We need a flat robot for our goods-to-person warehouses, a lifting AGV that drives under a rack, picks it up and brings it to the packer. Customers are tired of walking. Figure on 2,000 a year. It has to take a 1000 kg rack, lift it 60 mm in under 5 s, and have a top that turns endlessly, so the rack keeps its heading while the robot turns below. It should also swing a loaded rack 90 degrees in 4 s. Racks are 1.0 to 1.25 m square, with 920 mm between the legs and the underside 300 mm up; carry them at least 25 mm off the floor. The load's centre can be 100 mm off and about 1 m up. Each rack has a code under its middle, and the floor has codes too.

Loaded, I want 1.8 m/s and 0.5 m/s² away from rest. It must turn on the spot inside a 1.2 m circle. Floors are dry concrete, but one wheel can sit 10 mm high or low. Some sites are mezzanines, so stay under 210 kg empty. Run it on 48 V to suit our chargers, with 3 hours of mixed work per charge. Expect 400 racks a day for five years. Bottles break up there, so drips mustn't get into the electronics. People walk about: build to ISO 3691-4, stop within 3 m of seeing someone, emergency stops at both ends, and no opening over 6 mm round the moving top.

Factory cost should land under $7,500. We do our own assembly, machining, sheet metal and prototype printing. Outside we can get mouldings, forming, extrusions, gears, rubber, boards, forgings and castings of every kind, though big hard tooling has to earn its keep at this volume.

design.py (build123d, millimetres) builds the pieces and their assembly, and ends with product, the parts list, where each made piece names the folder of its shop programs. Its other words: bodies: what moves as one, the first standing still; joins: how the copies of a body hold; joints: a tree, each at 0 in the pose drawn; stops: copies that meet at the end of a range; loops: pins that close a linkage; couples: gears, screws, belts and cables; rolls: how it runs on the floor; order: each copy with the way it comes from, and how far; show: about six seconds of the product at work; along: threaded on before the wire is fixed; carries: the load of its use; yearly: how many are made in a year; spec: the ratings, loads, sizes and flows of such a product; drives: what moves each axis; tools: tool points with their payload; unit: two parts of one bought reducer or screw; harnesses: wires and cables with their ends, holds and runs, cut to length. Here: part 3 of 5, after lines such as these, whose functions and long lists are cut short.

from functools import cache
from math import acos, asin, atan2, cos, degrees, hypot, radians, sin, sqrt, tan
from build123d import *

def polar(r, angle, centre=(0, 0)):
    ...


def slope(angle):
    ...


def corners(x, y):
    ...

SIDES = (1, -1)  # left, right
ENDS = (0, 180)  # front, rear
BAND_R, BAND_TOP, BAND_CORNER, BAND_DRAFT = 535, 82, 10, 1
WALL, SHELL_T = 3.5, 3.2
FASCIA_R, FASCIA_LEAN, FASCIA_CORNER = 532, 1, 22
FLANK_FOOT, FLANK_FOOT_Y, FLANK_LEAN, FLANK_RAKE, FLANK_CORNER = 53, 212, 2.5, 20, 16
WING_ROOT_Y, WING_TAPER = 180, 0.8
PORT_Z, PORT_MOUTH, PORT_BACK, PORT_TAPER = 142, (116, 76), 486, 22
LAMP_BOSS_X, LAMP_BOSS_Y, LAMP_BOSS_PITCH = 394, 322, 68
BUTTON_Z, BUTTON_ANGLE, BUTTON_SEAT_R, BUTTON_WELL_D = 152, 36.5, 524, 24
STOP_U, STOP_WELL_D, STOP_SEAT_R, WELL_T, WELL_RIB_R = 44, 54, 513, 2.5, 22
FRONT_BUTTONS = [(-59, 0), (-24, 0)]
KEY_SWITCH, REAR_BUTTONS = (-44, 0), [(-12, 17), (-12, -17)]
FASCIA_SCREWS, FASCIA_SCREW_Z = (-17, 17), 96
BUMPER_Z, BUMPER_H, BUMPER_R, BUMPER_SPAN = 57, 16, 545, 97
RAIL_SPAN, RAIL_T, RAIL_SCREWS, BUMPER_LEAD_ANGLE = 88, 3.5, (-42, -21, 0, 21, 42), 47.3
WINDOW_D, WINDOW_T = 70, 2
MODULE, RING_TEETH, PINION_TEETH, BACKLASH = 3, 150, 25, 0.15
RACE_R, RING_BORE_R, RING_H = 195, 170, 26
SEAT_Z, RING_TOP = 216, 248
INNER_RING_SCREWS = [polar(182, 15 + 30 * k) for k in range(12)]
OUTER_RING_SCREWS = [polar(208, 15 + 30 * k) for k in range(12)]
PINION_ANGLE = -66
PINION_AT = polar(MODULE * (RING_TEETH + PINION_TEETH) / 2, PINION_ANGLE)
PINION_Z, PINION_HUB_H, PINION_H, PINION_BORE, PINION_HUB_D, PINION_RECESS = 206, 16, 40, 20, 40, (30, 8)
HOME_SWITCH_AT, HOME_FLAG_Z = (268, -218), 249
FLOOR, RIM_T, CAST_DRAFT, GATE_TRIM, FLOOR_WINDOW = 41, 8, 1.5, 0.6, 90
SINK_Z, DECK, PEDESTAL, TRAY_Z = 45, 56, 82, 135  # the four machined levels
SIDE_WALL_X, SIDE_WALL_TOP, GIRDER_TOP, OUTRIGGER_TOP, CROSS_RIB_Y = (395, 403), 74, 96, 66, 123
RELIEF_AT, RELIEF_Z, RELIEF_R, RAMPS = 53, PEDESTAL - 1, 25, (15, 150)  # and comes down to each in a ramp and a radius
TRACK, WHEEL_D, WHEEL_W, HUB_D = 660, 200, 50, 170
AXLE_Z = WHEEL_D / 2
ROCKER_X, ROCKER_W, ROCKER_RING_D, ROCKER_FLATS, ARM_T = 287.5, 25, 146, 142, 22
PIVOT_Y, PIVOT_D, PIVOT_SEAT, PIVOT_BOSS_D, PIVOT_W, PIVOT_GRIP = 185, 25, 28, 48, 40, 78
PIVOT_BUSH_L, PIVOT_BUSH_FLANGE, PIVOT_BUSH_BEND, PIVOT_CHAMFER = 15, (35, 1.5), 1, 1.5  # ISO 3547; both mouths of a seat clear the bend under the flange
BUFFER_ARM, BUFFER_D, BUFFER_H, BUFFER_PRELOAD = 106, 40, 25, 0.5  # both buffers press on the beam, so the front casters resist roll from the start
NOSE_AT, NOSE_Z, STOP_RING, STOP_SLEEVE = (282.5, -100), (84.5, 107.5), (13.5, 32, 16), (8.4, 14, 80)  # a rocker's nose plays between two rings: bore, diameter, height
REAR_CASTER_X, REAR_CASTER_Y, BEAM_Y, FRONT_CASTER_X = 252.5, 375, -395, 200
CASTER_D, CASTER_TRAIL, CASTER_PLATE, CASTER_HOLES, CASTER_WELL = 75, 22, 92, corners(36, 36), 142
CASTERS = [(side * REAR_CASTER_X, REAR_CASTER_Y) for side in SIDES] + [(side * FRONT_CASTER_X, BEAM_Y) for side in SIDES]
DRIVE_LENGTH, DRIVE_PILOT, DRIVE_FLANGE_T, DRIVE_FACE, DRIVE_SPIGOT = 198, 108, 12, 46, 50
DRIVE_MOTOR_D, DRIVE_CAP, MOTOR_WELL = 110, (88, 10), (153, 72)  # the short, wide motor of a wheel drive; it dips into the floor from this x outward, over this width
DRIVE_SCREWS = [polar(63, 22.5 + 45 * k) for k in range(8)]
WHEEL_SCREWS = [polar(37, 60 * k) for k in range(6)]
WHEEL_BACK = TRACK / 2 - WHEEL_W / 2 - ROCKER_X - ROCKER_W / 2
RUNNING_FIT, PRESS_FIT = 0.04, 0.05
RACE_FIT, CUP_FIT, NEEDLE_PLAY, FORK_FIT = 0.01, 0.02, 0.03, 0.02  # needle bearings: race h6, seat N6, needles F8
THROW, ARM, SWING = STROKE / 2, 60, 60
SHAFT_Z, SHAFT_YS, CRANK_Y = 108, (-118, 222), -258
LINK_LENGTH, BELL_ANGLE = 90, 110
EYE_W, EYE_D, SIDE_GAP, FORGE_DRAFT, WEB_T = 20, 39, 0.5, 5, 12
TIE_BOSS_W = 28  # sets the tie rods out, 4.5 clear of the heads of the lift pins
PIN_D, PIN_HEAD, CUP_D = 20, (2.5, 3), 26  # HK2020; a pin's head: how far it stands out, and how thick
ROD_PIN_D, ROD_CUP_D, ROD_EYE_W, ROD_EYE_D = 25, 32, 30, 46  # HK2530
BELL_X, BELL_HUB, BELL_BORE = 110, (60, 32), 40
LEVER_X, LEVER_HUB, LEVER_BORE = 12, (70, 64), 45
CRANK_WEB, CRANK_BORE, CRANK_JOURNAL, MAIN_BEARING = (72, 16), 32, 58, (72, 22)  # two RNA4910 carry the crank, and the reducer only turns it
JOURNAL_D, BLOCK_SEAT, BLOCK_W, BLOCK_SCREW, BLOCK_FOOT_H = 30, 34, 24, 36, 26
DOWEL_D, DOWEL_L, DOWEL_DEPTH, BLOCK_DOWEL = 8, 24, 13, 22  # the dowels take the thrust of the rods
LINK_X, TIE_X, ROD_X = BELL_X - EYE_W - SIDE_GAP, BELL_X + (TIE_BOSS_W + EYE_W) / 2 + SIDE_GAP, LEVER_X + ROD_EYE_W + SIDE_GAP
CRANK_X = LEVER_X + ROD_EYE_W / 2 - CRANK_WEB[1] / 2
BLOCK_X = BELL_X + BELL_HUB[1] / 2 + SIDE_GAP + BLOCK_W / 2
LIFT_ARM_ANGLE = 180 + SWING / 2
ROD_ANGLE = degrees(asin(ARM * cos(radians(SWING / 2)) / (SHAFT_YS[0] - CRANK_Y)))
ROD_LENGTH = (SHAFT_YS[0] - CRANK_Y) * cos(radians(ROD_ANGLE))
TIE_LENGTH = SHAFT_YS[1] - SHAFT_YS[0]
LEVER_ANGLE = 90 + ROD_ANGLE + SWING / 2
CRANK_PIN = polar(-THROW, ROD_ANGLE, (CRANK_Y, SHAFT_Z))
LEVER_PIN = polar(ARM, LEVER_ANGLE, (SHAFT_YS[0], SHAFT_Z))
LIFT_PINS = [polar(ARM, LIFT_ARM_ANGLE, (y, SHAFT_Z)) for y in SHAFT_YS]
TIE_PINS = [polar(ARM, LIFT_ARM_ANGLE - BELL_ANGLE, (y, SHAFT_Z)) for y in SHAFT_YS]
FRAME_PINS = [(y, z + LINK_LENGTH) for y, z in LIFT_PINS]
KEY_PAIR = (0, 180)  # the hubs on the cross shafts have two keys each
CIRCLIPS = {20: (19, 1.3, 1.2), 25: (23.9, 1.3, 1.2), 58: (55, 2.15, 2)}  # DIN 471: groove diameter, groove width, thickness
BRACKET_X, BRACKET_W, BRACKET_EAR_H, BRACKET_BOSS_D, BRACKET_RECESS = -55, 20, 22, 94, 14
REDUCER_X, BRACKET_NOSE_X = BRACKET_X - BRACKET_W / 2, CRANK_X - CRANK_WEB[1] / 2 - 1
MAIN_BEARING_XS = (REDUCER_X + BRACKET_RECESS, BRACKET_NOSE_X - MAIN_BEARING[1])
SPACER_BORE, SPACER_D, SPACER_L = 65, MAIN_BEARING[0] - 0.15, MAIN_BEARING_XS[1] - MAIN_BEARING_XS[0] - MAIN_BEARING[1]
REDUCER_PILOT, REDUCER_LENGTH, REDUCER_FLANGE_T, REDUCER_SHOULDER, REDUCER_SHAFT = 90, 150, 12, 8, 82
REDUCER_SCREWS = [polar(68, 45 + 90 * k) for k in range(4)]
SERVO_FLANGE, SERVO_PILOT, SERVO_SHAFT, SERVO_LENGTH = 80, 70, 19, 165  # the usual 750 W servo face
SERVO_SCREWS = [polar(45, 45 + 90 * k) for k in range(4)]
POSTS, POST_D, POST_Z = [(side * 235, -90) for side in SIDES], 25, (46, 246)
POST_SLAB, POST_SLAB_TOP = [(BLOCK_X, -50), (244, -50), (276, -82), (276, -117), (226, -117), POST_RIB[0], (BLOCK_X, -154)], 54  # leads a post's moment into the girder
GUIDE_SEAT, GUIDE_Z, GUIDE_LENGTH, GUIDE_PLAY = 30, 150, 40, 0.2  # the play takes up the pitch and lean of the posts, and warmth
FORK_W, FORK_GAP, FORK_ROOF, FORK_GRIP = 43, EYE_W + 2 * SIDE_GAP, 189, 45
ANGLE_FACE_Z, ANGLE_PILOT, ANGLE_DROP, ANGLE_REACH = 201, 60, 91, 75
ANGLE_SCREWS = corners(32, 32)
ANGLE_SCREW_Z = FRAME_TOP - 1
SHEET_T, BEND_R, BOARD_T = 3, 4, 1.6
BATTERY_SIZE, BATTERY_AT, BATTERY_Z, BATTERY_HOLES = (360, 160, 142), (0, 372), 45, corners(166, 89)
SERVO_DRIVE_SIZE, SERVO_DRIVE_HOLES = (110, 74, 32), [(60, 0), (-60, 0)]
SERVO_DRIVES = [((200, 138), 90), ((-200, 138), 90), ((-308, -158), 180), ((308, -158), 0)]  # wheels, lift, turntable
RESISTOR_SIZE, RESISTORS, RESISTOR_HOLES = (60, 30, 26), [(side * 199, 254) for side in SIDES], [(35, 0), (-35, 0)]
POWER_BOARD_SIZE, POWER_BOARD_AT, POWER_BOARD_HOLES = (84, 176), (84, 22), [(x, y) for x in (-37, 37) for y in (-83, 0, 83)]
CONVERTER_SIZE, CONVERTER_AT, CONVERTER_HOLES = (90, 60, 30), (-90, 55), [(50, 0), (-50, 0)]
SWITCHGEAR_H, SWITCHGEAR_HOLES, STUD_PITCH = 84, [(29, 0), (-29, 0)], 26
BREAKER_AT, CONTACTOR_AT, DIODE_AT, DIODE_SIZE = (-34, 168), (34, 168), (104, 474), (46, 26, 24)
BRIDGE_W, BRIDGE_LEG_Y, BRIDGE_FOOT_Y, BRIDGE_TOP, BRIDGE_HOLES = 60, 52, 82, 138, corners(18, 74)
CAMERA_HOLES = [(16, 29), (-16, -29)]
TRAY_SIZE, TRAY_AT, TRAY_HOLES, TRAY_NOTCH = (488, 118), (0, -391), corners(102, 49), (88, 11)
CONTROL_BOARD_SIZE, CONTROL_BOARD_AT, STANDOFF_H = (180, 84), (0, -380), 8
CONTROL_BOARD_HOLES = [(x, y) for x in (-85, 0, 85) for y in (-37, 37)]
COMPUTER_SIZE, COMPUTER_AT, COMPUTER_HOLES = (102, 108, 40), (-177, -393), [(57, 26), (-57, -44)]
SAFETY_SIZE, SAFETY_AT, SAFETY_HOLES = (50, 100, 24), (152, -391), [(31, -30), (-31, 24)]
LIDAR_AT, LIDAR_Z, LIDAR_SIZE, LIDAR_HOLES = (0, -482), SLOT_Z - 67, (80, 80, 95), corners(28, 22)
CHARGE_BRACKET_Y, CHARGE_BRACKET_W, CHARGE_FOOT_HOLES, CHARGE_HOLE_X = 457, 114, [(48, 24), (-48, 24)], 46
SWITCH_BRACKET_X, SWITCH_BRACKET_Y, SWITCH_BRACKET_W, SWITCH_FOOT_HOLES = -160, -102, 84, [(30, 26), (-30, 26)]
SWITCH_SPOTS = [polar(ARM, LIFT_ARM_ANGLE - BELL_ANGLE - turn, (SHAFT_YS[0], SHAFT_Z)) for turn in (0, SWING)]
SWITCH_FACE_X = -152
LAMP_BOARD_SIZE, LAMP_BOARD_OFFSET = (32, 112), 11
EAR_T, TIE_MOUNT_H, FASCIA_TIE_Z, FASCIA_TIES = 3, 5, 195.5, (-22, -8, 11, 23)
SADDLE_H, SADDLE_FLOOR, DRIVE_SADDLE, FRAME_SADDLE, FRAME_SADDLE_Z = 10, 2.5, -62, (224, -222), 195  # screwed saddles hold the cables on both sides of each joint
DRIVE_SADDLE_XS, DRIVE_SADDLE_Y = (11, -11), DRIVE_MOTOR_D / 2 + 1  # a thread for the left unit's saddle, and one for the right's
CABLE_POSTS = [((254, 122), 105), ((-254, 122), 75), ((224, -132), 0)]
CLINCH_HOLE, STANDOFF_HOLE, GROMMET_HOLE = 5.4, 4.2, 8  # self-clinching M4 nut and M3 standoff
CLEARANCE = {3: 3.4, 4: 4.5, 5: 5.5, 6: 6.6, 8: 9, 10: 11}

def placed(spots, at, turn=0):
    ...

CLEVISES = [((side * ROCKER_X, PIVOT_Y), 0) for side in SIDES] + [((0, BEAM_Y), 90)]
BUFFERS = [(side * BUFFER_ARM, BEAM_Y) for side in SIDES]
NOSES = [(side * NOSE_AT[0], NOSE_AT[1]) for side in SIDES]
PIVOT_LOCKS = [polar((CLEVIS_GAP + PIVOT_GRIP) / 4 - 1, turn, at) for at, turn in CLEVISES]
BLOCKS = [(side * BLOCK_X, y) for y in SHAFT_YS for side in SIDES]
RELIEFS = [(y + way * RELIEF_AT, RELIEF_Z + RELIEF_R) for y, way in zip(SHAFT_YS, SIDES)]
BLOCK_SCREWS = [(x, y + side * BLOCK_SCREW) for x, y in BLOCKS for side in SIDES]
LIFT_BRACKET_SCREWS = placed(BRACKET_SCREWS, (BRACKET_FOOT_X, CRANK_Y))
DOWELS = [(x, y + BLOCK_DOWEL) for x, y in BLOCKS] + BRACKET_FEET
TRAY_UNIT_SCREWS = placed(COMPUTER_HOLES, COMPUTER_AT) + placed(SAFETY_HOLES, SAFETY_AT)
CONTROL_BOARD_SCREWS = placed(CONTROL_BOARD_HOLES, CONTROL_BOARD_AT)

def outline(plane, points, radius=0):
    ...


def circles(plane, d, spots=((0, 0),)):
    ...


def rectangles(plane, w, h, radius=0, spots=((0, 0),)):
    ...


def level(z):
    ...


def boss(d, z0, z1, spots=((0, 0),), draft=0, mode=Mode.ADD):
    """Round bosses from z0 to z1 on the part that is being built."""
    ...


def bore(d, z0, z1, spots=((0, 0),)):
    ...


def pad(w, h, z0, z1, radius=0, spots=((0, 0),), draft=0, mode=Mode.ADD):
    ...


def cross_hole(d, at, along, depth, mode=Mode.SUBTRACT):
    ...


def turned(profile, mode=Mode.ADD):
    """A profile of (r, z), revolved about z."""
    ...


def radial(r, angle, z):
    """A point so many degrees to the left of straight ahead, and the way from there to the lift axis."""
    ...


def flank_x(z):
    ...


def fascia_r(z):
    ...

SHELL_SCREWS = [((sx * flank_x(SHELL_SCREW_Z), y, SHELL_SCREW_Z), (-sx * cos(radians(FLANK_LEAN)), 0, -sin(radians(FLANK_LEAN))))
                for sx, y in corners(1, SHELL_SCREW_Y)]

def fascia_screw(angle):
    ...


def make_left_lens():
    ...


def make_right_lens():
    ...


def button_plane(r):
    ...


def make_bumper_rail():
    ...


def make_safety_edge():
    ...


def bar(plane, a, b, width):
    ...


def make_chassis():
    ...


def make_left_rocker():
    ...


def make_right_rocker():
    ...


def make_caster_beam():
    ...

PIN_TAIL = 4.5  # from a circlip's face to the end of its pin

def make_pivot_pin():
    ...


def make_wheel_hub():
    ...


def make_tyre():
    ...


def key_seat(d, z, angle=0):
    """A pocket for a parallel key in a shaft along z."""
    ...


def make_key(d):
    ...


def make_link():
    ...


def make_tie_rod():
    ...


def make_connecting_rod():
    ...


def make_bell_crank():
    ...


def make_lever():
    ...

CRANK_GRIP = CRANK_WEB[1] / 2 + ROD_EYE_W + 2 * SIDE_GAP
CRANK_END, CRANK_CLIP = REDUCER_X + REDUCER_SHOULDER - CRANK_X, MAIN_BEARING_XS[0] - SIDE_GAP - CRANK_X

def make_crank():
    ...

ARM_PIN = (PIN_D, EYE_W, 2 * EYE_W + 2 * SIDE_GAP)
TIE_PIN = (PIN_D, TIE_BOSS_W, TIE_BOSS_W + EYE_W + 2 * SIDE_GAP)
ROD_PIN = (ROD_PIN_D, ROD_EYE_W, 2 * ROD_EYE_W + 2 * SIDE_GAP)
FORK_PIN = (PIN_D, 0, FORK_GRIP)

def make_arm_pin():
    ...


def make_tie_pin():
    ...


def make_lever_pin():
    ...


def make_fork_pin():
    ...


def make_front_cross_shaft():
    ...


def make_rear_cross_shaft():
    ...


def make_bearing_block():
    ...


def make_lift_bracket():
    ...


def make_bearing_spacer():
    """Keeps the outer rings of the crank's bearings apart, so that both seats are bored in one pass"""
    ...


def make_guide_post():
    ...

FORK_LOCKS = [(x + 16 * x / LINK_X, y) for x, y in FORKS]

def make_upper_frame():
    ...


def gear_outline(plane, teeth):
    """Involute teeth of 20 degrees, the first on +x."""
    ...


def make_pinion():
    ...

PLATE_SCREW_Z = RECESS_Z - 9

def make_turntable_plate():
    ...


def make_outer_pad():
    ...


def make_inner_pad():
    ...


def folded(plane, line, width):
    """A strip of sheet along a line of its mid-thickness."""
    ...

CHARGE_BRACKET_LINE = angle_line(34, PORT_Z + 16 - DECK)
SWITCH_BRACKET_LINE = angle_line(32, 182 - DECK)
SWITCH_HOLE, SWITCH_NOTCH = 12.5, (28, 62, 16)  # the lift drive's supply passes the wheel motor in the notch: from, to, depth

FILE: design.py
def make_charge_bracket():
    with BuildPart() as bracket:
        add(folded(Plane.YZ, CHARGE_BRACKET_LINE, CHARGE_BRACKET_W))
        bore(CLEARANCE[5], 0, SHEET_T, CHARGE_FOOT_HOLES)
        for side in SIDES:
            cross_hole(CLINCH_HOLE, (side * CHARGE_HOLE_X, 0, PORT_Z - DECK), (0, 1, 0), SHEET_T)
    return bracket.part


def make_switch_bracket():
    with BuildPart() as bracket:
        add(folded(Plane.YZ, SWITCH_BRACKET_LINE, SWITCH_BRACKET_W))
        bore(CLEARANCE[5], 0, SHEET_T, SWITCH_FOOT_HOLES)
        for y, z in SWITCH_SPOTS:
            cross_hole(SWITCH_HOLE, (y - SWITCH_BRACKET_Y, 0, z - DECK), (0, 1, 0), SHEET_T)
        pad(2 * SWITCH_NOTCH[2], 4 * SHEET_T, *SWITCH_NOTCH[:2], spots=[(SWITCH_BRACKET_W / 2, 0)], mode=Mode.SUBTRACT)
    return bracket.part


TRAY_CORNER = 12
CLINCH_HOLES = [(hole, placed(spots, (0, -TRAY_AT[1]))) for hole, spots in ((CLINCH_HOLE, TRAY_UNIT_SCREWS), (STANDOFF_HOLE, CONTROL_BOARD_SCREWS))]


def make_electronics_tray():
    with BuildPart() as tray:
        pad(*TRAY_SIZE, 0, SHEET_T, TRAY_CORNER)
        pad(TRAY_NOTCH[0], 2 * TRAY_NOTCH[1], 0, SHEET_T, 0, [(0, -TRAY_SIZE[1] / 2)], mode=Mode.SUBTRACT)
        bore(CLEARANCE[5], 0, SHEET_T, TRAY_HOLES)
        for hole, spots in CLINCH_HOLES:
            bore(hole, 0, SHEET_T, spots)
    return tray.part


def bare_board(size, holes):
    with BuildPart() as board:
        pad(*size, 0, BOARD_T)
        bore(3.2, 0, BOARD_T, holes)
    return board.part


LAMP_BOARD_HOLES = [(LAMP_BOARD_OFFSET, side * LAMP_BOSS_PITCH / 2) for side in SIDES]


def make_power_board():
    return bare_board(POWER_BOARD_SIZE, POWER_BOARD_HOLES)


def make_control_board():
    return bare_board(CONTROL_BOARD_SIZE, CONTROL_BOARD_HOLES)


def make_lamp_board():
    return bare_board(LAMP_BOARD_SIZE, LAMP_BOARD_HOLES)


# ================================================================ Standard parts
def cap_screw(d, length):
    """ISO 4762"""
    head, key = {3: (5.5, 2.5), 4: (7, 3), 5: (8.5, 4), 6: (10, 5), 8: (13, 6), 10: (16, 8)}[d]
    with BuildPart() as screw:
        turned([(0, -length), (d * 0.44, -length), (d / 2, d * 0.06 - length), (d / 2, 0), (head / 2, 0), (head / 2, 0.9 * d), (head / 2 - d / 10, d), (0, d)])
        hex_socket(key, d, 0.55 * d)
    return screw.part


def hexagon(z, flats):
    with BuildSketch(level(z)) as sketch:
        RegularPolygon(flats / 2, 6, major_radius=False)
    return sketch.sketch


def hex_socket(key, top, depth):
    extrude(hexagon(top, key), -depth, mode=Mode.SUBTRACT)


def button_screw(d, length):
    """ISO 7380"""
    head, key = {4: (7.6, 2.5), 5: (9.5, 3), 6: (10.5, 4), 8: (14, 5)}[d]
    with BuildPart() as screw:
        turned([(0, -length), (d / 2, -length), (d / 2, 0), (head / 2, 0), (head / 2, 0.08 * d), (0.45 * head, 0.22 * d), (0.22 * head, 0.55 * d), (0, 0.55 * d)])
        hex_socket(key, 0.55 * d, 0.35 * d)
    return screw.part


def make_cover_screw():
    """ISO 7380-2 M5 x 16"""
    with BuildPart() as screw:
        add(button_screw(5, 16))
        boss(11.8, 0, 1)
    return screw.part


def countersunk_screw(d, length):
    """ISO 10642"""
    with BuildPart() as screw:
        turned([(0, -length), (d / 2, -length), (d / 2, -0.62 * d), (1.12 * d, 0), (0, 0)])
        hex_socket({3: 2, 8: 5}[d], 0, 0.44 * d)
    return screw.part


def set_screw(d, length):
    """ISO 4026"""
    with BuildPart() as screw:
        boss(d, -length, 0)
        hex_socket(d / 2, 0, d / 2 - 0.1)
    return screw.part


def tapping_screw():
    with BuildPart() as screw:
        turned([(0, -9.5), (0.3, -9.5), (1.45, -7.2), (1.45, 0), (2.75, 0), (2.75, 1.4), (1.8, 2.4), (0, 2.4)])
    return screw.part


def sleeve(bore_d, d, length, flange=None):
    """Bushes, washers, standoffs and drawn-cup needle bearings, from z = 0 up; a flange lies below."""
    with BuildPart() as ring:
        boss(d, 0, length)
        if flange:
            boss(flange[0], -flange[1], 0)
        bore(bore_d, -5, length)
    return ring.part


def make_pivot_bush():
    with BuildPart() as bush:
        add(sleeve(PIVOT_D, PIVOT_SEAT, PIVOT_BUSH_L, PIVOT_BUSH_FLANGE))
        fillet(bush.edges().sort_by_distance((0, PIVOT_SEAT / 2, 0))[0], PIVOT_BUSH_BEND)
    return bush.part


def needle_bearing(race, d, width):
    return sleeve(race + NEEDLE_PLAY, d, width)


def circlip(d):
    groove, _, thickness = CIRCLIPS[d]
    with BuildPart() as clip:
        boss(groove + 4.2 * thickness, 0, thickness, [(-0.5, 0)])
        pad(5 * thickness, 8 * thickness, 0, thickness, 1.5, [(groove / 2 + thickness, 0)])
        bore(groove, 0, thickness)
        pad(16, 1.5, 0, thickness, 0, [(groove / 2, 0)], mode=Mode.SUBTRACT)
        bore(2, 0, thickness, [(groove / 2 + 1.5 * thickness, side * 2.3 * thickness) for side in SIDES])
    return clip.part


def thin_nut(d, flats, height):
    with BuildPart() as nut:
        extrude(hexagon(0, flats), height)
        bore(d, 0, height)
    return nut.part


def make_dowel():
    """ISO 2338"""
    with BuildPart() as dowel:
        boss(DOWEL_D, 0, DOWEL_L)
    return dowel.part


def make_camera_window():
    with BuildPart() as window:
        boss(WINDOW_D, 0, WINDOW_T)
    return window.part


def make_buffer():
    with BuildPart() as buffer:
        boss(BUFFER_D, 0, BUFFER_H)
        boss(8, -10, 0)
    return buffer.part


def make_tie_mount():
    with BuildPart() as mount:
        pad(13, 19, 0, 1.5, 2)
        pad(7, 11, 1.5, TIE_MOUNT_H, 1)
        pad(8, 6, 1.5, 3.5, mode=Mode.SUBTRACT)
    return mount.part


def make_cable_saddle():
    with BuildPart() as saddle:
        pad(16, 22, 0, SADDLE_FLOOR, 3)
        pad(16, 14, SADDLE_FLOOR, SADDLE_H, 1)
        pad(8, 16, 5.5, 8, mode=Mode.SUBTRACT)
        bore(10, SADDLE_FLOOR, SADDLE_H)
        bore(CLEARANCE[5], 0, SADDLE_FLOOR)
    return saddle.part


def socket(at, out, row, size):
    """The mouth of a socket in the unit that is being built; size is width, height and depth."""
    extrude(rectangles(Plane(at, x_dir=row, z_dir=out), size[0] + 0.4, size[1] + 0.4), -size[2], mode=Mode.SUBTRACT)


PLUGS = {"Mega-Fit 2x4": (24.1, 13, 11), "Mega-Fit 2x1": (12.7, 7.3, 11), "SB50": (35.5, 16, 15), "RJ45": (13.5, 13, 13), "USB-A": (16, 8, 12), "USB-C": (12, 6.5, 6.5),
         **{f"Micro-Fit 2x{n}": (3 * n + 0.9, 6.9, 6) for n in range(1, 12)}, **{f"Mini-Fit 2x{n}": (4.2 * n + 1.2, 9.6, 9) for n in range(1, 7)}}
X, Y, Z, NX, NY, NZ = (1, 0, 0), (0, 1, 0), (0, 0, 1), (-1, 0, 0), (0, -1, 0), (0, 0, -1)
SOCKETS = {  # in each unit's own frame: plug, mouth, way out, row of pins
    "drive unit": {"phases": ("Mega-Fit 2x4", (-18.5, 65, -115), Z, X), "feedback": ("Micro-Fit 2x4", (0, 65, -115), Z, Y)},
    "servo": {"phases": ("Mega-Fit 2x4", (0, 49, -112), Z, X), "feedback": ("Micro-Fit 2x4", (0, 63, -112), Z, X)},
    "servo drive": {"phases": ("Mega-Fit 2x4", (28, 0, 32), Z, Y), "feedback": ("Micro-Fit 2x4", (47, 0, 32), Z, Y), "chopper": ("Mega-Fit 2x1", (45, 28, 32), Z, X),
                    "supply": ("Mini-Fit 2x6", (-42, 0, 32), Z, Y), "inputs": ("Micro-Fit 2x3", (-20, -26, 32), Z, X)},
    "battery": {"load": ("SB50", (0, -80, 102), NY, X), "data": ("Micro-Fit 2x4", (-45, -80, 120), NY, X), "charge": ("SB50", (180, 20, 120), X, Y)},
    "converter": {"power": ("Mini-Fit 2x2", (33, 0, 30), Z, X)},
    "contactor": {"coil": ("Micro-Fit 2x2", (0, 27, 50), Z, X)},
    "camera": {"usb": ("USB-C", (-23, 0, 17), NX, Y)},
    "computer": {"up camera": ("USB-A", (-38, 54, 30), Y, X), "down camera": ("USB-A", (-18, 54, 30), Y, X), "lidar": ("RJ45", (51, -41, 18), X, Y),
                 "power": ("Micro-Fit 2x2", (51, 22, 30), X, Y)},
    "safety": {"io": ("Micro-Fit 2x11", (0, 0, 24), Z, Y)},
    "stop": {"contacts": ("Micro-Fit 2x2", (0, 0, -42), NZ, X)},
    "button": {"contacts": ("Micro-Fit 2x1", (0, 0, -26), NZ, X)},
}


def sockets(unit):
    for plug, at, out, row in SOCKETS[unit].values():
        socket(at, out, row, PLUGS[plug])
        if PLUGS[plug][2] > 10:  # the carrier of the contacts
            extrude(rectangles(Plane(at, x_dir=row, z_dir=out).offset(-0.5), PLUGS[plug][0] * 0.6, 1.5), -PLUGS[plug][2])


def ears(holes, d):
    """Mounting ears of a boxed unit."""
    for x, y in holes:
        extrude(bar(Plane.XY, (x, y), (0.7 * x, y), 2.4 * d), EAR_T)
    bore(CLEARANCE[d], 0, EAR_T, holes)


def make_drive_unit():
    """z = 0 is the rocker's outer face. The 16:1 planetary lies in the rocker and the wheel; from the flange back follow
    a frameless stator of 100 x 60 with its end turns, the brake (35) and the encoder (20)."""
    with BuildPart() as unit:
        tail, flange = DRIVE_FACE - DRIVE_LENGTH, -ROCKER_W - DRIVE_FLANGE_T
        pilot = DRIVE_PILOT / 2 - 0.02
        r, cap, back = DRIVE_MOTOR_D / 2, DRIVE_CAP[0] / 2, tail + DRIVE_CAP[1]
        turned([(0, tail), (cap - 2, tail), (cap, tail + 2), (cap, back), (r - 2, back), (r, back + 2), (r, flange), (71, flange),
                (71, -ROCKER_W), (pilot, -ROCKER_W), (pilot, 24.5), (pilot - 1, 25.5), (35.05, 25.5), (35.05, 12.05), (42.05, 12.05), (42.05, -0.05), (0, -0.05)])
        bore(CLEARANCE[8], flange, -ROCKER_W, DRIVE_SCREWS)
        pad(40, 34, -130, -115, 2, [(-13, r + 2)])
        pad(34, 10, DRIVE_SADDLE - 13, DRIVE_SADDLE + 13, 0, [(0, DRIVE_SADDLE_Y - 5)])
        for x in DRIVE_SADDLE_XS:
            cross_hole(5, (x, DRIVE_SADDLE_Y, DRIVE_SADDLE), NY, 9)
        sockets("drive unit")
    return unit.part


def make_drive_flange():
    with BuildPart() as flange:
        spigot = DRIVE_SPIGOT / 2 - 0.02
        turned([(0, 0), (42, 0), (42, 12), (35, 12), (35, 26), (48, 26), (48, DRIVE_FACE), (spigot, DRIVE_FACE), (spigot, DRIVE_FACE + 5),
                (spigot - 1, DRIVE_FACE + 6), (0, DRIVE_FACE + 6)])
        bore(8, DRIVE_FACE - 18.5, DRIVE_FACE, WHEEL_SCREWS)
    return flange.part


def make_caster_plate():
    with BuildPart() as plate:
        pad(CASTER_PLATE, CASTER_PLATE, AXLE_Z - 6, AXLE_Z, 9)
        boss(80, 86, AXLE_Z - 6)
        turned([(0, 86), (20.05, 86), (20.05, 89.95), (30.05, 89.95), (30.05, 96.05), (0, 96.05)], Mode.SUBTRACT)
        bore(CLEARANCE[8], AXLE_Z - 6, AXLE_Z, CASTER_HOLES)
    return plate.part


def make_caster_fork():
    with BuildPart() as fork:
        turned([(0, 78), (36, 78), (40, 81), (40, 85.5), (20, 85.5), (20, 90), (30, 90), (30, 96), (0, 96)])
        extrude(outline(Plane.YZ, [(-30, 82), (34, 82), (CASTER_TRAIL + 16, 22), (CASTER_TRAIL - 14, 22)], 3), 6, both=True)
        cross_hole(14.1, (-7, CASTER_TRAIL, CASTER_D / 2), X, 14)
    return fork.part


def make_caster_wheels():
    with BuildPart() as wheels:
        r = CASTER_D / 2
        half = [(7, 6.3), (r - 2, 6.3), (r, 8.3), (r, 27), (r - 2, 29), (27, 29), (25, 26), (11, 26), (11, 29), (0, 29)]
        turned(half + [(u, -z) for u, z in half[::-1]])
    return wheels.part


def make_servo_motor():
    """z = 0 is the flange's face."""
    with BuildPart() as motor:
        pad(SERVO_FLANGE, SERVO_FLANGE, 25 - SERVO_LENGTH, 0, 5)
        pad(22, 22, -SERVO_LENGTH, -10, 5, corners(36.5, 36.5), mode=Mode.SUBTRACT)
        boss(72, -SERVO_LENGTH, 25 - SERVO_LENGTH)
        boss(SERVO_PILOT - 0.04, 0, 3)
        pad(28, 32, -136, -112, 3, [(0, 53)])
        turned([(0, -100.1), (22.3, -100.1), (22.3, -14.9), (10.05, -14.9), (10.05, 3), (0, 3)], Mode.SUBTRACT)
        bore(CLEARANCE[6], -10, 0, SERVO_SCREWS)
        sockets("servo")
    return motor.part


def make_servo_rotor():
    with BuildPart() as rotor:
        r = SERVO_SHAFT / 2 - 0.01
        turned([(0, -100), (22, -100), (22, -15), (10, -15), (10, 4), (r, 4), (r, 34), (r - 1, 35), (0, 35)])
        pad(6, 6, 8, 32, 0, [(9, 0)])
    return rotor.part


def reducer_input(length):
    """The keyed hub and sun shaft of a reducer, in the motor's frame."""
    with BuildPart() as hub:
        turned([(0, 6), (17, 6), (17, 38), (20, 38), (20, 44), (8, 44), (8, length), (0, length)])
        bore(SERVO_SHAFT, 6, 36)
        pad(6.4, 6.04, 6, 36, 0, [(9.1, 0)], mode=Mode.SUBTRACT)
    return hub.part


def motor_seat(length):
    """What a reducer leaves free for the servo's pilot, screws and hub, in the motor's frame."""
    with BuildPart() as seat:
        turned([(0, 0), (SERVO_PILOT / 2, 0), (SERVO_PILOT / 2, 4), (17.5, 4), (17.5, 37.95), (20.05, 37.95), (20.05, 44.05), (8.05, 44.05), (8.05, length + 2), (0, length + 2)])
        boss(6, 0, 13, SERVO_SCREWS)
    return seat.part


def reducer_output(d, shoulder, length, depth):
    """Carrier and keyed shaft; z = 0 is the reducer's mounting face."""
    with BuildPart() as output:
        r = d / 2 - 0.01
        turned([(0, -depth), (d / 2 + 10, -depth), (d / 2 + 10, -10), (d / 2 + 4, -10), (d / 2 + 4, shoulder), (r, shoulder), (r, length - 1), (r - 1, length), (0, length)])
        key_seat(d, (shoulder + length + 0.5) / 2)
        bore(8, length - 19, length)
        bore(17, -depth, 10 - depth)
    return output.part


def output_room(d, depth):
    turned([(0, -depth - 0.05), (d / 2 + 10.05, -depth - 0.05), (d / 2 + 10.05, -9.95), (d / 2 + 4.05, -9.95), (d / 2 + 4.05, 30), (0, 30)], Mode.SUBTRACT)


LIFT_OUTPUT = (CRANK_BORE, REDUCER_SHOULDER, REDUCER_SHOULDER + REDUCER_SHAFT, 70)
TURN_OUTPUT = (PINION_BORE, PINION_Z - ANGLE_FACE_Z, PINION_Z - ANGLE_FACE_Z + PINION_H - PINION_RECESS[1] - 0.5, ANGLE_DROP + 15)
ANGLE_INPUT = Location(Plane((ANGLE_REACH, 0, -ANGLE_DROP), x_dir=NY, z_dir=NX))

def make_lift_reducer():
    with BuildPart() as case:
        turned([(0, 20 - REDUCER_LENGTH), (48, 20 - REDUCER_LENGTH), (48, -112), (57.5, -108), (57.5, 0), (REDUCER_PILOT / 2 - 0.02, 0),
                (REDUCER_PILOT / 2 - 0.02, 5), (REDUCER_PILOT / 2 - 1, 6), (0, 6)])
        pad(118, 118, -REDUCER_FLANGE_T, 0, 9)
        pad(SERVO_FLANGE, SERVO_FLANGE, -REDUCER_LENGTH, 20 - REDUCER_LENGTH, 5)
        bore(CLEARANCE[10], -REDUCER_FLANGE_T, 0, REDUCER_SCREWS)
        output_room(CRANK_BORE, LIFT_OUTPUT[3])
        add(Pos(0, 0, -REDUCER_LENGTH) * motor_seat(REDUCER_LENGTH - LIFT_OUTPUT[3]), mode=Mode.SUBTRACT)
    return case.part


def make_turntable_reducer():
    with BuildPart() as case:
        pad(SERVO_FLANGE - 2, SERVO_FLANGE - 2, -14, 0, 6)
        boss(ANGLE_PILOT - 0.04, 0, 4)
        boss(76, 40 - ANGLE_DROP, -14)
        pad(SERVO_FLANGE - 2, SERVO_FLANGE - 2, -40 - ANGLE_DROP, 40 - ANGLE_DROP, 8)
        extrude(circles(Plane(ANGLE_INPUT), 68), 40)
        extrude(rectangles(Plane(ANGLE_INPUT), SERVO_FLANGE, SERVO_FLANGE, 5), 16)
        bore(6, -14, 0, ANGLE_SCREWS)
        output_room(PINION_BORE, TURN_OUTPUT[3])
        add(ANGLE_INPUT * motor_seat(ANGLE_REACH - 20), mode=Mode.SUBTRACT)
    return case.part


RACE_Z = (SEAT_Z + RING_TOP) / 2
RING_SCREW_Z = SEAT_Z + RING_H - 9


def make_slewing_inner_ring():
    with BuildPart() as ring:
        r = RACE_R - 0.5
        turned([(RING_BORE_R, SEAT_Z), (r, SEAT_Z), (r, RACE_Z - 5), (r + 5, RACE_Z), (r, RACE_Z + 5), (r, SEAT_Z + RING_H), (RING_BORE_R, SEAT_Z + RING_H)])
        bore(CLEARANCE[8], SEAT_Z, RING_TOP, INNER_RING_SCREWS)
        bore(14, RING_SCREW_Z, RING_TOP, INNER_RING_SCREWS)
    return ring.part


def make_slewing_gear_ring():
    with BuildPart() as ring:
        extrude(gear_outline(level(RING_TOP - RING_H), RING_TEETH), RING_H)
        r = RACE_R + 0.5
        turned([(0, SEAT_Z), (r, SEAT_Z), (r, RACE_Z - 4.07), (r + 4.07, RACE_Z), (r, RACE_Z + 4.07), (r, RING_TOP), (0, RING_TOP)], Mode.SUBTRACT)
        bore(8, RING_TOP - 20, RING_TOP, OUTER_RING_SCREWS)
    return ring.part


def make_battery():
    with BuildPart() as battery:
        length, width, height = BATTERY_SIZE
        pad(length, width, 0, height, 6)
        for side in SIDES:
            pad(20, width + 34, DECK - BATTERY_Z, DECK - BATTERY_Z + EAR_T, 5, [(side * BATTERY_HOLES[0][0], 0)])
            pad(28, 100, height - 14, height, 8, [(side * 130, 0)], mode=Mode.SUBTRACT)
            pad(8, 104, height - 5, height, 0, [(side * 130, 0)])
        bore(CLEARANCE[6], 0, 20, BATTERY_HOLES)
        sockets("battery")
    return battery.part


def boxed_unit(name, size, holes, screw, fins=0):
    with BuildPart() as unit:
        pad(*size[:2], 0, size[2], 3)
        ears(holes, screw)
        for k in range(fins):
            pad(3, size[1] * 0.5, size[2] - 5, size[2], 0, [(7 * (k - fins / 2), 0)], mode=Mode.SUBTRACT)
        sockets(name)
    return unit.part


def make_computer():
    with BuildPart() as computer:
        add(boxed_unit("computer", COMPUTER_SIZE, COMPUTER_HOLES, 4, 11))
        for y, z in ANTENNAS:
            extrude(circles(Plane.YZ.offset(-COMPUTER_SIZE[0] / 2), 6.35, [(y, z)]), -7)  # SMA
    return computer.part


ANTENNAS = [(-20, 26), (20, 26)]
STUDS = [(side * STUD_PITCH / 2, 0) for side in SIDES]


def make_antenna():
    with BuildPart() as antenna:
        turned([(3.175, 0), (5, 0), (5, 14), (4, 48), (2, 50), (0, 50), (0, 7.5), (3.175, 7.5)])
    return antenna.part


def make_contactor():
    with BuildPart() as contactor:
        boss(44, 0, SWITCHGEAR_H)
        pad(18, 16, 34, 50, 1, [(0, 25)])
        ears(SWITCHGEAR_HOLES, 5)
        boss(5, SWITCHGEAR_H, SWITCHGEAR_H + 9, STUDS)
        sockets("contactor")
    return contactor.part


def make_breaker():
    with BuildPart() as breaker:
        pad(46, 26, 0, SWITCHGEAR_H, 2)
        pad(8, 12, 58, 66, 1, [(0, 17)])
        ears(SWITCHGEAR_HOLES, 5)
        boss(5, SWITCHGEAR_H, SWITCHGEAR_H + 9, STUDS)
    return breaker.part


def make_charge_diode():
    with BuildPart() as diode:
        pad(*DIODE_SIZE[:2], 0, DIODE_SIZE[2], 2)
        ears(SWITCHGEAR_HOLES, 5)
        boss(5, DIODE_SIZE[2], DIODE_SIZE[2] + 9, STUDS)
    return diode.part


def make_braking_resistor():
    with BuildPart() as resistor:
        length, width, height = RESISTOR_SIZE
        pad(length, width, 0, height, 1)
        pad(length, 2, height - 4, height, 0, [(0, side * y) for side in SIDES for y in (6, 11)], mode=Mode.SUBTRACT)
        ears(RESISTOR_HOLES, 5)
    return resistor.part


def make_camera():
    with BuildPart() as camera:
        pad(46, 46, 0, 32, 5)
        turned([(0, 32), (26, 32), (26, 40), (17, 40), (17, 36), (14, 36), (14, 48), (10, 48), (9, 45), (0, 46)])
        for x, y in CAMERA_HOLES:
            extrude(bar(Plane.XY, (x, y), (x, 0.7 * y), 10), EAR_T)
        bore(CLEARANCE[4], 0, EAR_T, CAMERA_HOLES)
        sockets("camera")
    return camera.part


def make_lidar():
    with BuildPart() as lidar:
        top = LIDAR_SIZE[2]
        pad(*LIDAR_SIZE[:2], 0, 50, 10)
        turned([(0, 50), (29, 50), (29, 53), (26, 53), (31, 83), (32, 83), (32, top - 3), (29, top), (0, top)])
        bore(4, 0, 9, LIDAR_HOLES)
    return lidar.part


def make_charge_contacts():
    """Two sprung copper pads in a nylon block; z points out of the robot."""
    with BuildPart() as block:
        pad(78, 32, 0, 21, 3)
        pad(66, 26, 21, 26, 3)
        pad(20, 16, 26, 29, 2, [(side * 17, 0) for side in SIDES])
        ears([(side * CHARGE_HOLE_X, 0) for side in SIDES], 4)
    return block.part


def inductive_switch(length):
    """M12 x 1; z = 0 is the sensing face."""
    with BuildPart() as switch:
        turned([(0, 0), (5.3, 0), (5.3, -1), (6, -1), (6, -length), (0, -length)])
    return switch.part


def make_stop_button():
    with BuildPart() as stop:
        turned([(0, -42), (10, -42), (10, -16), (11, -16), (11, 0), (15, 0), (15, 6), (11, 8), (11, 13), (20, 13), (20, 20), (17, 23), (10, 24.5), (0, 25)])
        fillet(stop.edges().filter_by(GeomType.CIRCLE).filter_by_position(Axis.Z, 19, 25), 3)
        sockets("stop")
    return stop.part


def make_push_button():
    with BuildPart() as button:
        turned([(0, -26), (8, -26), (8, -14), (9.5, -14), (9.5, 0), (11, 0), (11, 5.5), (9.5, 7), (7.5, 7), (7.5, 6), (7, 6), (7, 7.5), (0, 8)])
        sockets("button")
    return button.part


def make_key_switch():
    """For a tubular key."""
    with BuildPart() as switch:
        turned([(0, -26), (8, -26), (8, -14), (9.5, -14), (9.5, 0), (11, 0), (11, 5), (9, 7), (5.5, 7), (5.5, -1), (3.5, -1), (3.5, 6.5), (0, 6.5)])
        pad(2, 3, 4, 7, 0, [(0, 5.5)], mode=Mode.SUBTRACT)
        sockets("button")
    return switch.part


# ================================================================ Places
def across(x, at, angle=0):
    """A piece's z along the robot's x, at (y, z), with its x turned up from the rear by angle."""
    return Location(Plane((x, *at), x_dir=(0, *polar(1, angle)), z_dir=X))


def axial(at, way):
    return Location(Plane(at, z_dir=way))


def driven_in(at, way):
    """A screw whose head bears at this point and whose shank points this way."""
    return axial(at, -Vector(way))


def on_deck(at, turn=0, z=DECK):
    return Pos(*at, z) * Rot(0, 0, turn)


FLIP = Rot(180, 0, 0)
AT_ENDS = [Rot(0, 0, turn) for turn in ENDS]
AT_DRIVES = [Location(Plane((s * (ROCKER_X + ROCKER_W / 2), 0, AXLE_Z), x_dir=(0, s, 0), z_dir=(s, 0, 0))) for s in SIDES]
AT_PIVOTS = [axial((*at, AXLE_Z), way) for (at, _), way in zip(CLEVISES, (X, NX, NY))]
AT_LIFT_REDUCER = across(REDUCER_X, (CRANK_Y, SHAFT_Z))
AT_LIFT_OUTPUT = AT_LIFT_REDUCER * Rot(0, 0, ROD_ANGLE)
AT_TURN_REDUCER = Pos(*PINION_AT, ANGLE_FACE_Z)
AT_TURN_OUTPUT = AT_TURN_REDUCER * Rot(0, 0, PINION_ANGLE + 180)
AT_SERVOS = [AT_LIFT_REDUCER * Pos(0, 0, -REDUCER_LENGTH), AT_TURN_REDUCER * ANGLE_INPUT]
AT_CRANK = across(CRANK_X, (CRANK_Y, SHAFT_Z), ROD_ANGLE + 180)
AT_LEVER = across(LEVER_X, (SHAFT_YS[0], SHAFT_Z), LEVER_ANGLE)
AT_BELLS = [across(s * BELL_X, (y, SHAFT_Z), LIFT_ARM_ANGLE) for y in SHAFT_YS for s in SIDES]
AT_LINKS = [across(s * LINK_X, pin, 90) for pin in LIFT_PINS for s in SIDES]
AT_TIE_RODS = [across(s * TIE_X, TIE_PINS[0]) for s in SIDES]
AT_ROD = across(ROD_X, CRANK_PIN, ROD_ANGLE)
AT_EYES = [rod * Pos(x, 0, -EYE_W / 2) for rods, length in ((AT_LINKS, LINK_LENGTH), (AT_TIE_RODS, TIE_LENGTH)) for rod in rods for x in (0, length)]
AT_ARM_PINS = [axial((s * (BELL_X + EYE_W / 2), *pin), (-s, 0, 0)) for pin in LIFT_PINS for s in SIDES]
AT_TIE_PINS = [axial((s * (BELL_X - TIE_BOSS_W / 2), *pin), (s, 0, 0)) for pin in TIE_PINS for s in SIDES]
AT_LEVER_PIN = axial((LEVER_X - ROD_EYE_W / 2, *LEVER_PIN), X)
AT_FORK_PINS = [axial((s * (LINK_X + head * FORK_GRIP / 2), *pin), (-s * head, 0, 0)) for pin, head in zip(FRAME_PINS, SIDES) for s in SIDES]
AT_PIN_CLIPS = [at * Pos(0, 0, pin[2]) for pin, places in ((ARM_PIN, AT_ARM_PINS), (TIE_PIN, AT_TIE_PINS), (FORK_PIN, AT_FORK_PINS)) for at in places]
AT_PIVOT_CLIPS = [*(at * face * Pos(0, 0, PIVOT_GRIP / 2) for at in AT_PIVOTS for face in (Location(), FLIP)), AT_LEVER_PIN * Pos(0, 0, ROD_PIN[2]), AT_CRANK * Pos(THROW, 0, CRANK_GRIP)]
PIN_LOCKS = [(PIVOT_LOCKS, AXLE_Z + (PIVOT_D - RUNNING_FIT) / 2), (FORK_LOCKS, FRAME_PINS[0][1] + (PIN_D - RACE_FIT) / 2)]
STOP_TOP, STOP_WASHER = DECK + STOP_SLEEVE[2], (8.4, 30, 4)
AT_SERVO_DRIVES = [on_deck(at, turn, SINK_Z) for at, turn in SERVO_DRIVES]
AT_RESISTORS, AT_CONVERTER, AT_DIODE = [Pos(*at, SINK_Z) for at in RESISTORS], on_deck(CONVERTER_AT, 90, SINK_Z), Pos(*DIODE_AT, SINK_Z)
AT_BATTERY, AT_BREAKER, AT_CONTACTOR = Pos(*BATTERY_AT, BATTERY_Z), on_deck(BREAKER_AT, 90), on_deck(CONTACTOR_AT, -90)
AT_CAMERAS = [Pos(0, 0, BRIDGE_TOP), Pos(0, 0, BRIDGE_TOP - SHEET_T) * FLIP]
TRAY_TOP = TRAY_Z + SHEET_T
AT_COMPUTER, AT_SAFETY, AT_LIDAR = Pos(*COMPUTER_AT, TRAY_TOP), Pos(*SAFETY_AT, TRAY_TOP), Pos(*LIDAR_AT, LIDAR_Z)
AT_CHARGE = Location(Plane((0, CHARGE_BRACKET_Y + SHEET_T, PORT_Z), x_dir=X, z_dir=Y))
AT_CLINCH_NUTS = [*(Pos(*spot, TRAY_TOP) for spot in TRAY_UNIT_SCREWS), *(at * Pos(*spot) for at in AT_CAMERAS for spot in CAMERA_HOLES),
                  *(AT_CHARGE * Pos(s * CHARGE_HOLE_X, 0) for s in SIDES)]
AT_GROMMETS = [driven_in(*radial(BAND_R - RIM_T - 0.8, end + BUMPER_LEAD_ANGLE, BUMPER_Z)) for end in ENDS]
AT_LIFT_SWITCHES = [axial((SWITCH_FACE_X, *spot), X) for spot in SWITCH_SPOTS]
AT_HOME_SWITCH = Pos(*HOME_SWITCH_AT, HOME_FLAG_Z - 2)
LIFT_SWITCH_L, HOME_SWITCH_L, SWITCH_NUT_H = 28, 50, 4
AT_STOPS = [end * Location(button_plane(STOP_SEAT_R)) * Pos(STOP_U, 0) for end in AT_ENDS]
AT_BUTTONS = [end * Location(button_plane(BUTTON_SEAT_R)) * Pos(*spot) for end, spots in zip(AT_ENDS, (FRONT_BUTTONS, REAR_BUTTONS)) for spot in spots]
AT_KEY_SWITCH = AT_ENDS[1] * Location(button_plane(BUTTON_SEAT_R)) * Pos(*KEY_SWITCH)
AT_LAMP_BOARDS = [end * Location(Plane((s * (LAMP_BOSS_X - LAMP_BOARD_OFFSET), BOARD_T - LAMP_BOSS_Y, BUTTON_Z), x_dir=(s, 0, 0), z_dir=NY)) for end in AT_ENDS for s in SIDES]
COVER_SCREWS = [fascia_screw(end + angle) for end in ENDS for angle in FASCIA_SCREWS] + SHELL_SCREWS


def fascia_tie(angle):
    at, inward = radial(fascia_r(FASCIA_TIE_Z) - WALL - 0.06, angle, FASCIA_TIE_Z)
    return Location(Plane(at, x_dir=(*polar(1, angle), 0), z_dir=(*inward[:2], -slope(FASCIA_LEAN))))


def wing_tie(y, z):
    x = flank_x(z) - WALL - (y - WING_ROOT_Y) * slope(WING_TAPER) - 0.03
    return Location(Plane((x, -y, z), x_dir=(-slope(FLANK_LEAN), 0, 1), z_dir=(-1, slope(WING_TAPER), -slope(FLANK_LEAN))))


def ramp_tie(x, turn):
    return Pos(x, *RELIEFS[0]) * Rot(RAMPS[0], 0, 0) * on_deck((0, 10), turn, -RELIEF_R)


AT_TIES = {  # the bundle runs along each mount's x
    **{f"{name} {k}": fascia_tie(end + angle) for name, end in zip(("front", "rear"), ENDS) for k, angle in enumerate(FASCIA_TIES, 1)},
    **{f"wall {k}": on_deck(at, turn, FLOOR) for k, (at, turn) in enumerate((((-245, -312), 0), ((-345, -290), -40), *(((-381, y), 90) for y in (-208, -60, 66))), 1)},
    "floor": on_deck((-55, -78), 0, FLOOR), "edge tie": on_deck((318, -325), -10, FLOOR), "outrigger": on_deck((-383, SHAFT_YS[1]), 90, OUTRIGGER_TOP),
    "cross rib": on_deck((-25, CROSS_RIB_Y), 0, 80), "left girder": on_deck((BLOCK_X, 96), 35, GIRDER_TOP), "right girder": on_deck((-BLOCK_X, 112), 15, GIRDER_TOP),
    "left rib": ramp_tie(BLOCK_X, -38), "right rib": ramp_tie(-BLOCK_X, 38),
    "left lane": on_deck((193, -128), 90, POST_SLAB_TOP), "right lane": on_deck((-198, -116), 90, POST_SLAB_TOP),
    "rear wing": AT_ENDS[1] * wing_tie(287, 112),
    "brace": on_deck((-165, -316), -19, 62), "servo": on_deck((REDUCER_X - REDUCER_LENGTH - 58, CRANK_Y + 28), 70, SHAFT_Z + SERVO_FLANGE / 2),
    "reducer": on_deck((REDUCER_X - REDUCER_LENGTH + 7, CRANK_Y), 60, SHAFT_Z + SERVO_FLANGE / 2), "bracket": on_deck((REDUCER_X - 12, CRANK_Y + 15), 55, SHAFT_Z + 59),
    "tray": on_deck((215, -343), 0, TRAY_TOP), "breaker": Location(Plane((BREAKER_AT[0] + 13, BREAKER_AT[1], 128), x_dir=Y, z_dir=X)),
    **{f"bridge {name}": Location(Plane((0, s * (BRIDGE_LEG_Y + SHEET_T / 2), 118), x_dir=X, z_dir=(0, s, 0))) for name, s in zip(("rear", "front"), SIDES)},
}
AT_SADDLES = {
    **{f"{hand} motor": on_deck((s * (ROCKER_X + ROCKER_W / 2 + DRIVE_SADDLE), s * x), 90 - 55 * s, AXLE_Z + DRIVE_SADDLE_Y) for hand, s, x in zip(("left", "right"), SIDES, DRIVE_SADDLE_XS)},
    **{f"{name} post": on_deck(at, turn, TRAY_Z) for name, (at, turn) in zip(("left", "right", "lift"), CABLE_POSTS)},
    "frame": on_deck(FRAME_SADDLE, -10, FRAME_SADDLE_Z) * FLIP,
}

if __name__ == "__main__":
    drive_unit, drive_flange, wheel_hub, tyre = make_drive_unit(), make_drive_flange(), make_wheel_hub(), make_tyre()
    caster_plate, caster_fork, caster_wheels = make_caster_plate(), make_caster_fork(), make_caster_wheels()
    pivot_pin, pivot_bush, pivot_clip, buffer = make_pivot_pin(), make_pivot_bush(), circlip(PIVOT_D), make_buffer()
    stop_ring, stop_sleeve, stop_washer, stop_screw = sleeve(*STOP_RING), sleeve(*STOP_SLEEVE), sleeve(*STOP_WASHER), cap_screw(8, 100)
    rod_bearing, main_bearing = needle_bearing(ROD_PIN_D, ROD_CUP_D, ROD_EYE_W), needle_bearing(CRANK_JOURNAL, *MAIN_BEARING)
    block, bell_crank, bell_key, link, tie_rod = make_bearing_block(), make_bell_crank(), make_key(BELL_BORE), make_link(), make_tie_rod()
    lever_key, shaft_bush, eye_bearing = make_key(LEVER_BORE), sleeve(JOURNAL_D, BLOCK_SEAT, BLOCK_W), needle_bearing(PIN_D, CUP_D, EYE_W)
    arm_pin, tie_pin, fork_pin, pin_clip, pin_screw = make_arm_pin(), make_tie_pin(), make_fork_pin(), circlip(PIN_D), set_screw(5, 10)
    post, guide_bush, servo, rotor = make_guide_post(), sleeve(POST_D, GUIDE_SEAT, GUIDE_LENGTH, (36, 3)), make_servo_motor(), make_servo_rotor()
    outer_pad, inner_pad, left_lens, right_lens, lamp_board = make_outer_pad(), make_inner_pad(), make_left_lens(), make_right_lens(), make_lamp_board()
    servo_drive, resistor, camera, antenna = boxed_unit("servo drive", SERVO_DRIVE_SIZE, SERVO_DRIVE_HOLES, 5, 6), make_braking_resistor(), make_camera(), make_antenna()
    rail, safety_edge, stop_button, push_button, lift_switch = make_bumper_rail(), make_safety_edge(), make_stop_button(), make_push_button(), inductive_switch(LIFT_SWITCH_L)
    stop_nut, button_nut, switch_nut, terminal_nut = thin_nut(22, 27, 5), thin_nut(19, 22, 3), thin_nut(12, 17, SWITCH_NUT_H), thin_nut(5, 8, 4.7)
    standoff, clinch_nut, tie_mount, lamp_screw, grub = sleeve(3, STANDOFF_HOLE, STANDOFF_H), sleeve(4, 7.9, 2, (CLINCH_HOLE, 0.9)), make_tie_mount(), tapping_screw(), set_screw(8, 10)
    dowel, grommet, sleeve_screw = make_dowel(), sleeve(4, GROMMET_HOLE + 0.2, RIM_T, (11, 1.5)), button_screw(4, 10)
    saddle, saddle_screw, groove_screw = make_cable_saddle(), button_screw(5, 10), button_screw(6, 12)
    m3x8, m4x10, m5x12, m6x12, m6x20 = cap_screw(3, 8), cap_screw(4, 10), cap_screw(5, 12), cap_screw(6, 12), cap_screw(6, 20)
    m8x16, m8x25, m8x35, m10x30, m10x40, m10x45 = cap_screw(8, 16), cap_screw(8, 25), cap_screw(8, 35), cap_screw(10, 30), cap_screw(10, 40), cap_screw(10, 45)
    m4x8, wheel_screw, rail_screw, skirt_screw, cover_screw = cap_screw(4, 8), countersunk_screw(8, 25), countersunk_screw(3, 10), button_screw(4, 12), make_cover_screw()

    assembly = Compound(children=[
        Location() * make_chassis(),  # Chassis-1
        across(ROCKER_X, (0, AXLE_Z)) * make_left_rocker(),  # Left rocker-1
        across(-ROCKER_X, (0, AXLE_Z)) * make_right_rocker(),  # Right rocker-1
        Location(Plane((0, BEAM_Y, AXLE_Z), x_dir=X, z_dir=NY)) * make_caster_beam(),  # Caster beam-1
        *[at * face * Pos(0, 0, -PIVOT_W / 2) * pivot_bush for at in AT_PIVOTS for face in (FLIP, Location())],  # Pivot bush
        *[at * Pos(0, 0, -PIVOT_GRIP / 2 - PIN_TAIL) * pivot_pin for at in AT_PIVOTS],  # Pivot pin
        *[at * pivot_clip for at in AT_PIVOT_CLIPS],  # Pivot circlip
        *[on_deck(spot) * buffer for spot in BUFFERS],  # Buffer
        *[Pos(*spot, z) * stop_ring for spot in NOSES for z in (DECK, STOP_TOP - STOP_RING[2])],  # Rocker stop ring
        *[on_deck(spot) * stop_sleeve for spot in NOSES],  # Rocker stop sleeve
        *[Pos(*spot, STOP_TOP) * stop_washer for spot in NOSES],  # Rocker stop washer
        *[Pos(*spot, STOP_TOP + STOP_WASHER[2]) * stop_screw for spot in NOSES],  # Rocker stop screw
        *[at * drive_unit for at in AT_DRIVES],  # Drive unit
        *[at * drive_flange for at in AT_DRIVES],  # Drive flange
        *[at * Pos(*spot, -ROCKER_W - DRIVE_FLANGE_T) * FLIP * m8x35 for at in AT_DRIVES for spot in DRIVE_SCREWS],  # Drive screw
        *[at * Pos(0, 0, WHEEL_BACK) * wheel_hub for at in AT_DRIVES],  # Wheel hub
        *[at * Pos(0, 0, WHEEL_BACK) * tyre for at in AT_DRIVES],  # Tyre
        *[at * Pos(*spot, WHEEL_BACK + WHEEL_W) * wheel_screw for at in AT_DRIVES for spot in WHEEL_SCREWS],  # Wheel screw
        *[Pos(*at) * caster_plate for at in CASTERS],  # Caster plate
        *[Pos(*at) * caster_fork for at in CASTERS],  # Caster fork
        *[across(x, (y + CASTER_TRAIL, CASTER_D / 2)) * caster_wheels for x, y in CASTERS],  # Caster wheels
        *[Pos(*spot, AXLE_Z - 6) * FLIP * m8x16 for at in CASTERS for spot in placed(CASTER_HOLES, at)],  # Caster screw
        across(0, (SHAFT_YS[0], SHAFT_Z), LIFT_ARM_ANGLE) * make_front_cross_shaft(),  # Front cross shaft-1
        across(0, (SHAFT_YS[1], SHAFT_Z), LIFT_ARM_ANGLE) * make_rear_cross_shaft(),  # Rear cross shaft-1
        *[Pos(*spot, PEDESTAL - DOWEL_DEPTH) * dowel for spot in DOWELS],  # Dowel
        *[across(x, (y, SHAFT_Z)) * block for x, y in BLOCKS],  # Bearing block
        *[across(x - BLOCK_W / 2, (y, SHAFT_Z)) * shaft_bush for x, y in BLOCKS],  # Shaft bush
        *[Pos(*spot, PEDESTAL + BLOCK_FOOT_H) * m10x45 for spot in BLOCK_SCREWS],  # Block screw
        *[at * bell_crank for at in AT_BELLS],  # Bell crank
        *[at * Rot(0, 0, turn) * bell_key for at in AT_BELLS for turn in KEY_PAIR],  # Bell crank key
        AT_LEVER * make_lever(),  # Lever-1
        *[AT_LEVER * Rot(0, 0, turn) * lever_key for turn in KEY_PAIR],  # Lever key
        *[at * link for at in AT_LINKS],  # Link
        *[at * tie_rod for at in AT_TIE_RODS],  # Tie rod
        AT_ROD * make_connecting_rod(),  # Connecting rod-1
        *[at * eye_bearing for at in AT_EYES],  # Eye bearing
        *[AT_ROD * Pos(x, 0, -ROD_EYE_W / 2) * rod_bearing for x in (0, ROD_LENGTH)],  # Rod bearing
        *[at * arm_pin for at in AT_ARM_PINS],  # Arm pin
        *[at * tie_pin for at in AT_TIE_PINS],  # Tie pin
        AT_LEVER_PIN * make_lever_pin(),  # Lever pin-1
        *[at * fork_pin for at in AT_FORK_PINS],  # Fork pin
        *[at * pin_clip for at in AT_PIN_CLIPS],  # Pin circlip
        *[Pos(*spot, z + 10) * pin_screw for spots, z in PIN_LOCKS for spot in spots],  # Pin screw
        across(BRACKET_X, (CRANK_Y, SHAFT_Z)) * make_lift_bracket(),  # Lift bracket-1
        *[across(x, (CRANK_Y, SHAFT_Z)) * main_bearing for x in MAIN_BEARING_XS],  # Crank bearing
        across(MAIN_BEARING_XS[1] - SPACER_L, (CRANK_Y, SHAFT_Z)) * make_bearing_spacer(),  # Bearing spacer-1
        *[Pos(*spot, PEDESTAL + BRACKET_EAR_H) * m10x40 for spot in LIFT_BRACKET_SCREWS],  # Bracket screw
        AT_LIFT_REDUCER * make_lift_reducer(),  # Lift reducer-1
        AT_LIFT_OUTPUT * reducer_output(*LIFT_OUTPUT),  # Lift reducer output-1
        AT_SERVOS[0] * reducer_input(REDUCER_LENGTH - LIFT_OUTPUT[3] + 9),  # Lift reducer input-1
        *[AT_LIFT_REDUCER * Pos(*spot, -REDUCER_FLANGE_T) * FLIP * m10x30 for spot in REDUCER_SCREWS],  # Reducer screw
        AT_CRANK * make_crank(),  # Crank-1
        AT_CRANK * Pos(0, 0, CRANK_CLIP) * FLIP * circlip(CRANK_JOURNAL),  # Crank circlip-1
        AT_LIFT_OUTPUT * Pos(0, 0, (sum(LIFT_OUTPUT[1:3]) + 0.5) / 2) * make_key(CRANK_BORE),  # Crank key-1
        *[at * axial((0, s * (d / 2 + 10), 0), (0, s, 0)) * grub for at, s, d in ((AT_LEVER, 1, LEVER_BORE - RUNNING_FIT), (AT_CRANK, -1, CRANK_BORE - 0.02))],  # Set screw
        *[at * servo for at in AT_SERVOS],  # Servo motor
        *[at * rotor for at in AT_SERVOS],  # Servo rotor
        *[at * Pos(*spot, -10) * FLIP * m6x20 for at in AT_SERVOS for spot in SERVO_SCREWS],  # Motor screw
        *[Pos(*spot, POST_Z[0]) * post for spot in POSTS],  # Guide post
        Location() * make_upper_frame(),  # Upper frame-1
        *[Pos(*spot, GUIDE_Z) * guide_bush for spot in POSTS],  # Guide bush

        AT_TURN_REDUCER * make_turntable_reducer(),  # Turntable reducer-1
        AT_TURN_OUTPUT * reducer_output(*TURN_OUTPUT),  # Turntable reducer output-1
        AT_SERVOS[1] * reducer_input(ANGLE_REACH - 21),  # Turntable reducer input-1
        *[Pos(*spot, ANGLE_SCREW_Z) * m6x20 for spot in placed(ANGLE_SCREWS, PINION_AT)],  # Gearbox screw
        on_deck(PINION_AT, PINION_ANGLE + 180, PINION_Z) * make_pinion(),  # Pinion-1
        AT_TURN_OUTPUT * Pos(0, 0, (sum(TURN_OUTPUT[1:3]) + 0.5) / 2) * make_key(PINION_BORE),  # Pinion key-1
        Pos(*PINION_AT, PINION_Z + PINION_H - PINION_RECESS[1]) * sleeve(8.4, 24, 2),  # Pinion washer-1
        Pos(*PINION_AT, PINION_Z + PINION_H - PINION_RECESS[1] + 2) * button_screw(8, 16),  # Pinion screw-1
        Location() * make_slewing_inner_ring(),  # Slewing inner ring-1
        Location() * make_slewing_gear_ring(),  # Slewing gear ring-1
        *[Pos(*spot, RING_SCREW_Z) * m8x35 for spot in INNER_RING_SCREWS],  # Ring screw
        Location() * make_turntable_plate(),  # Turntable plate-1
        *[Pos(*spot, PLATE_SCREW_Z) * m8x25 for spot in OUTER_RING_SCREWS],  # Plate screw
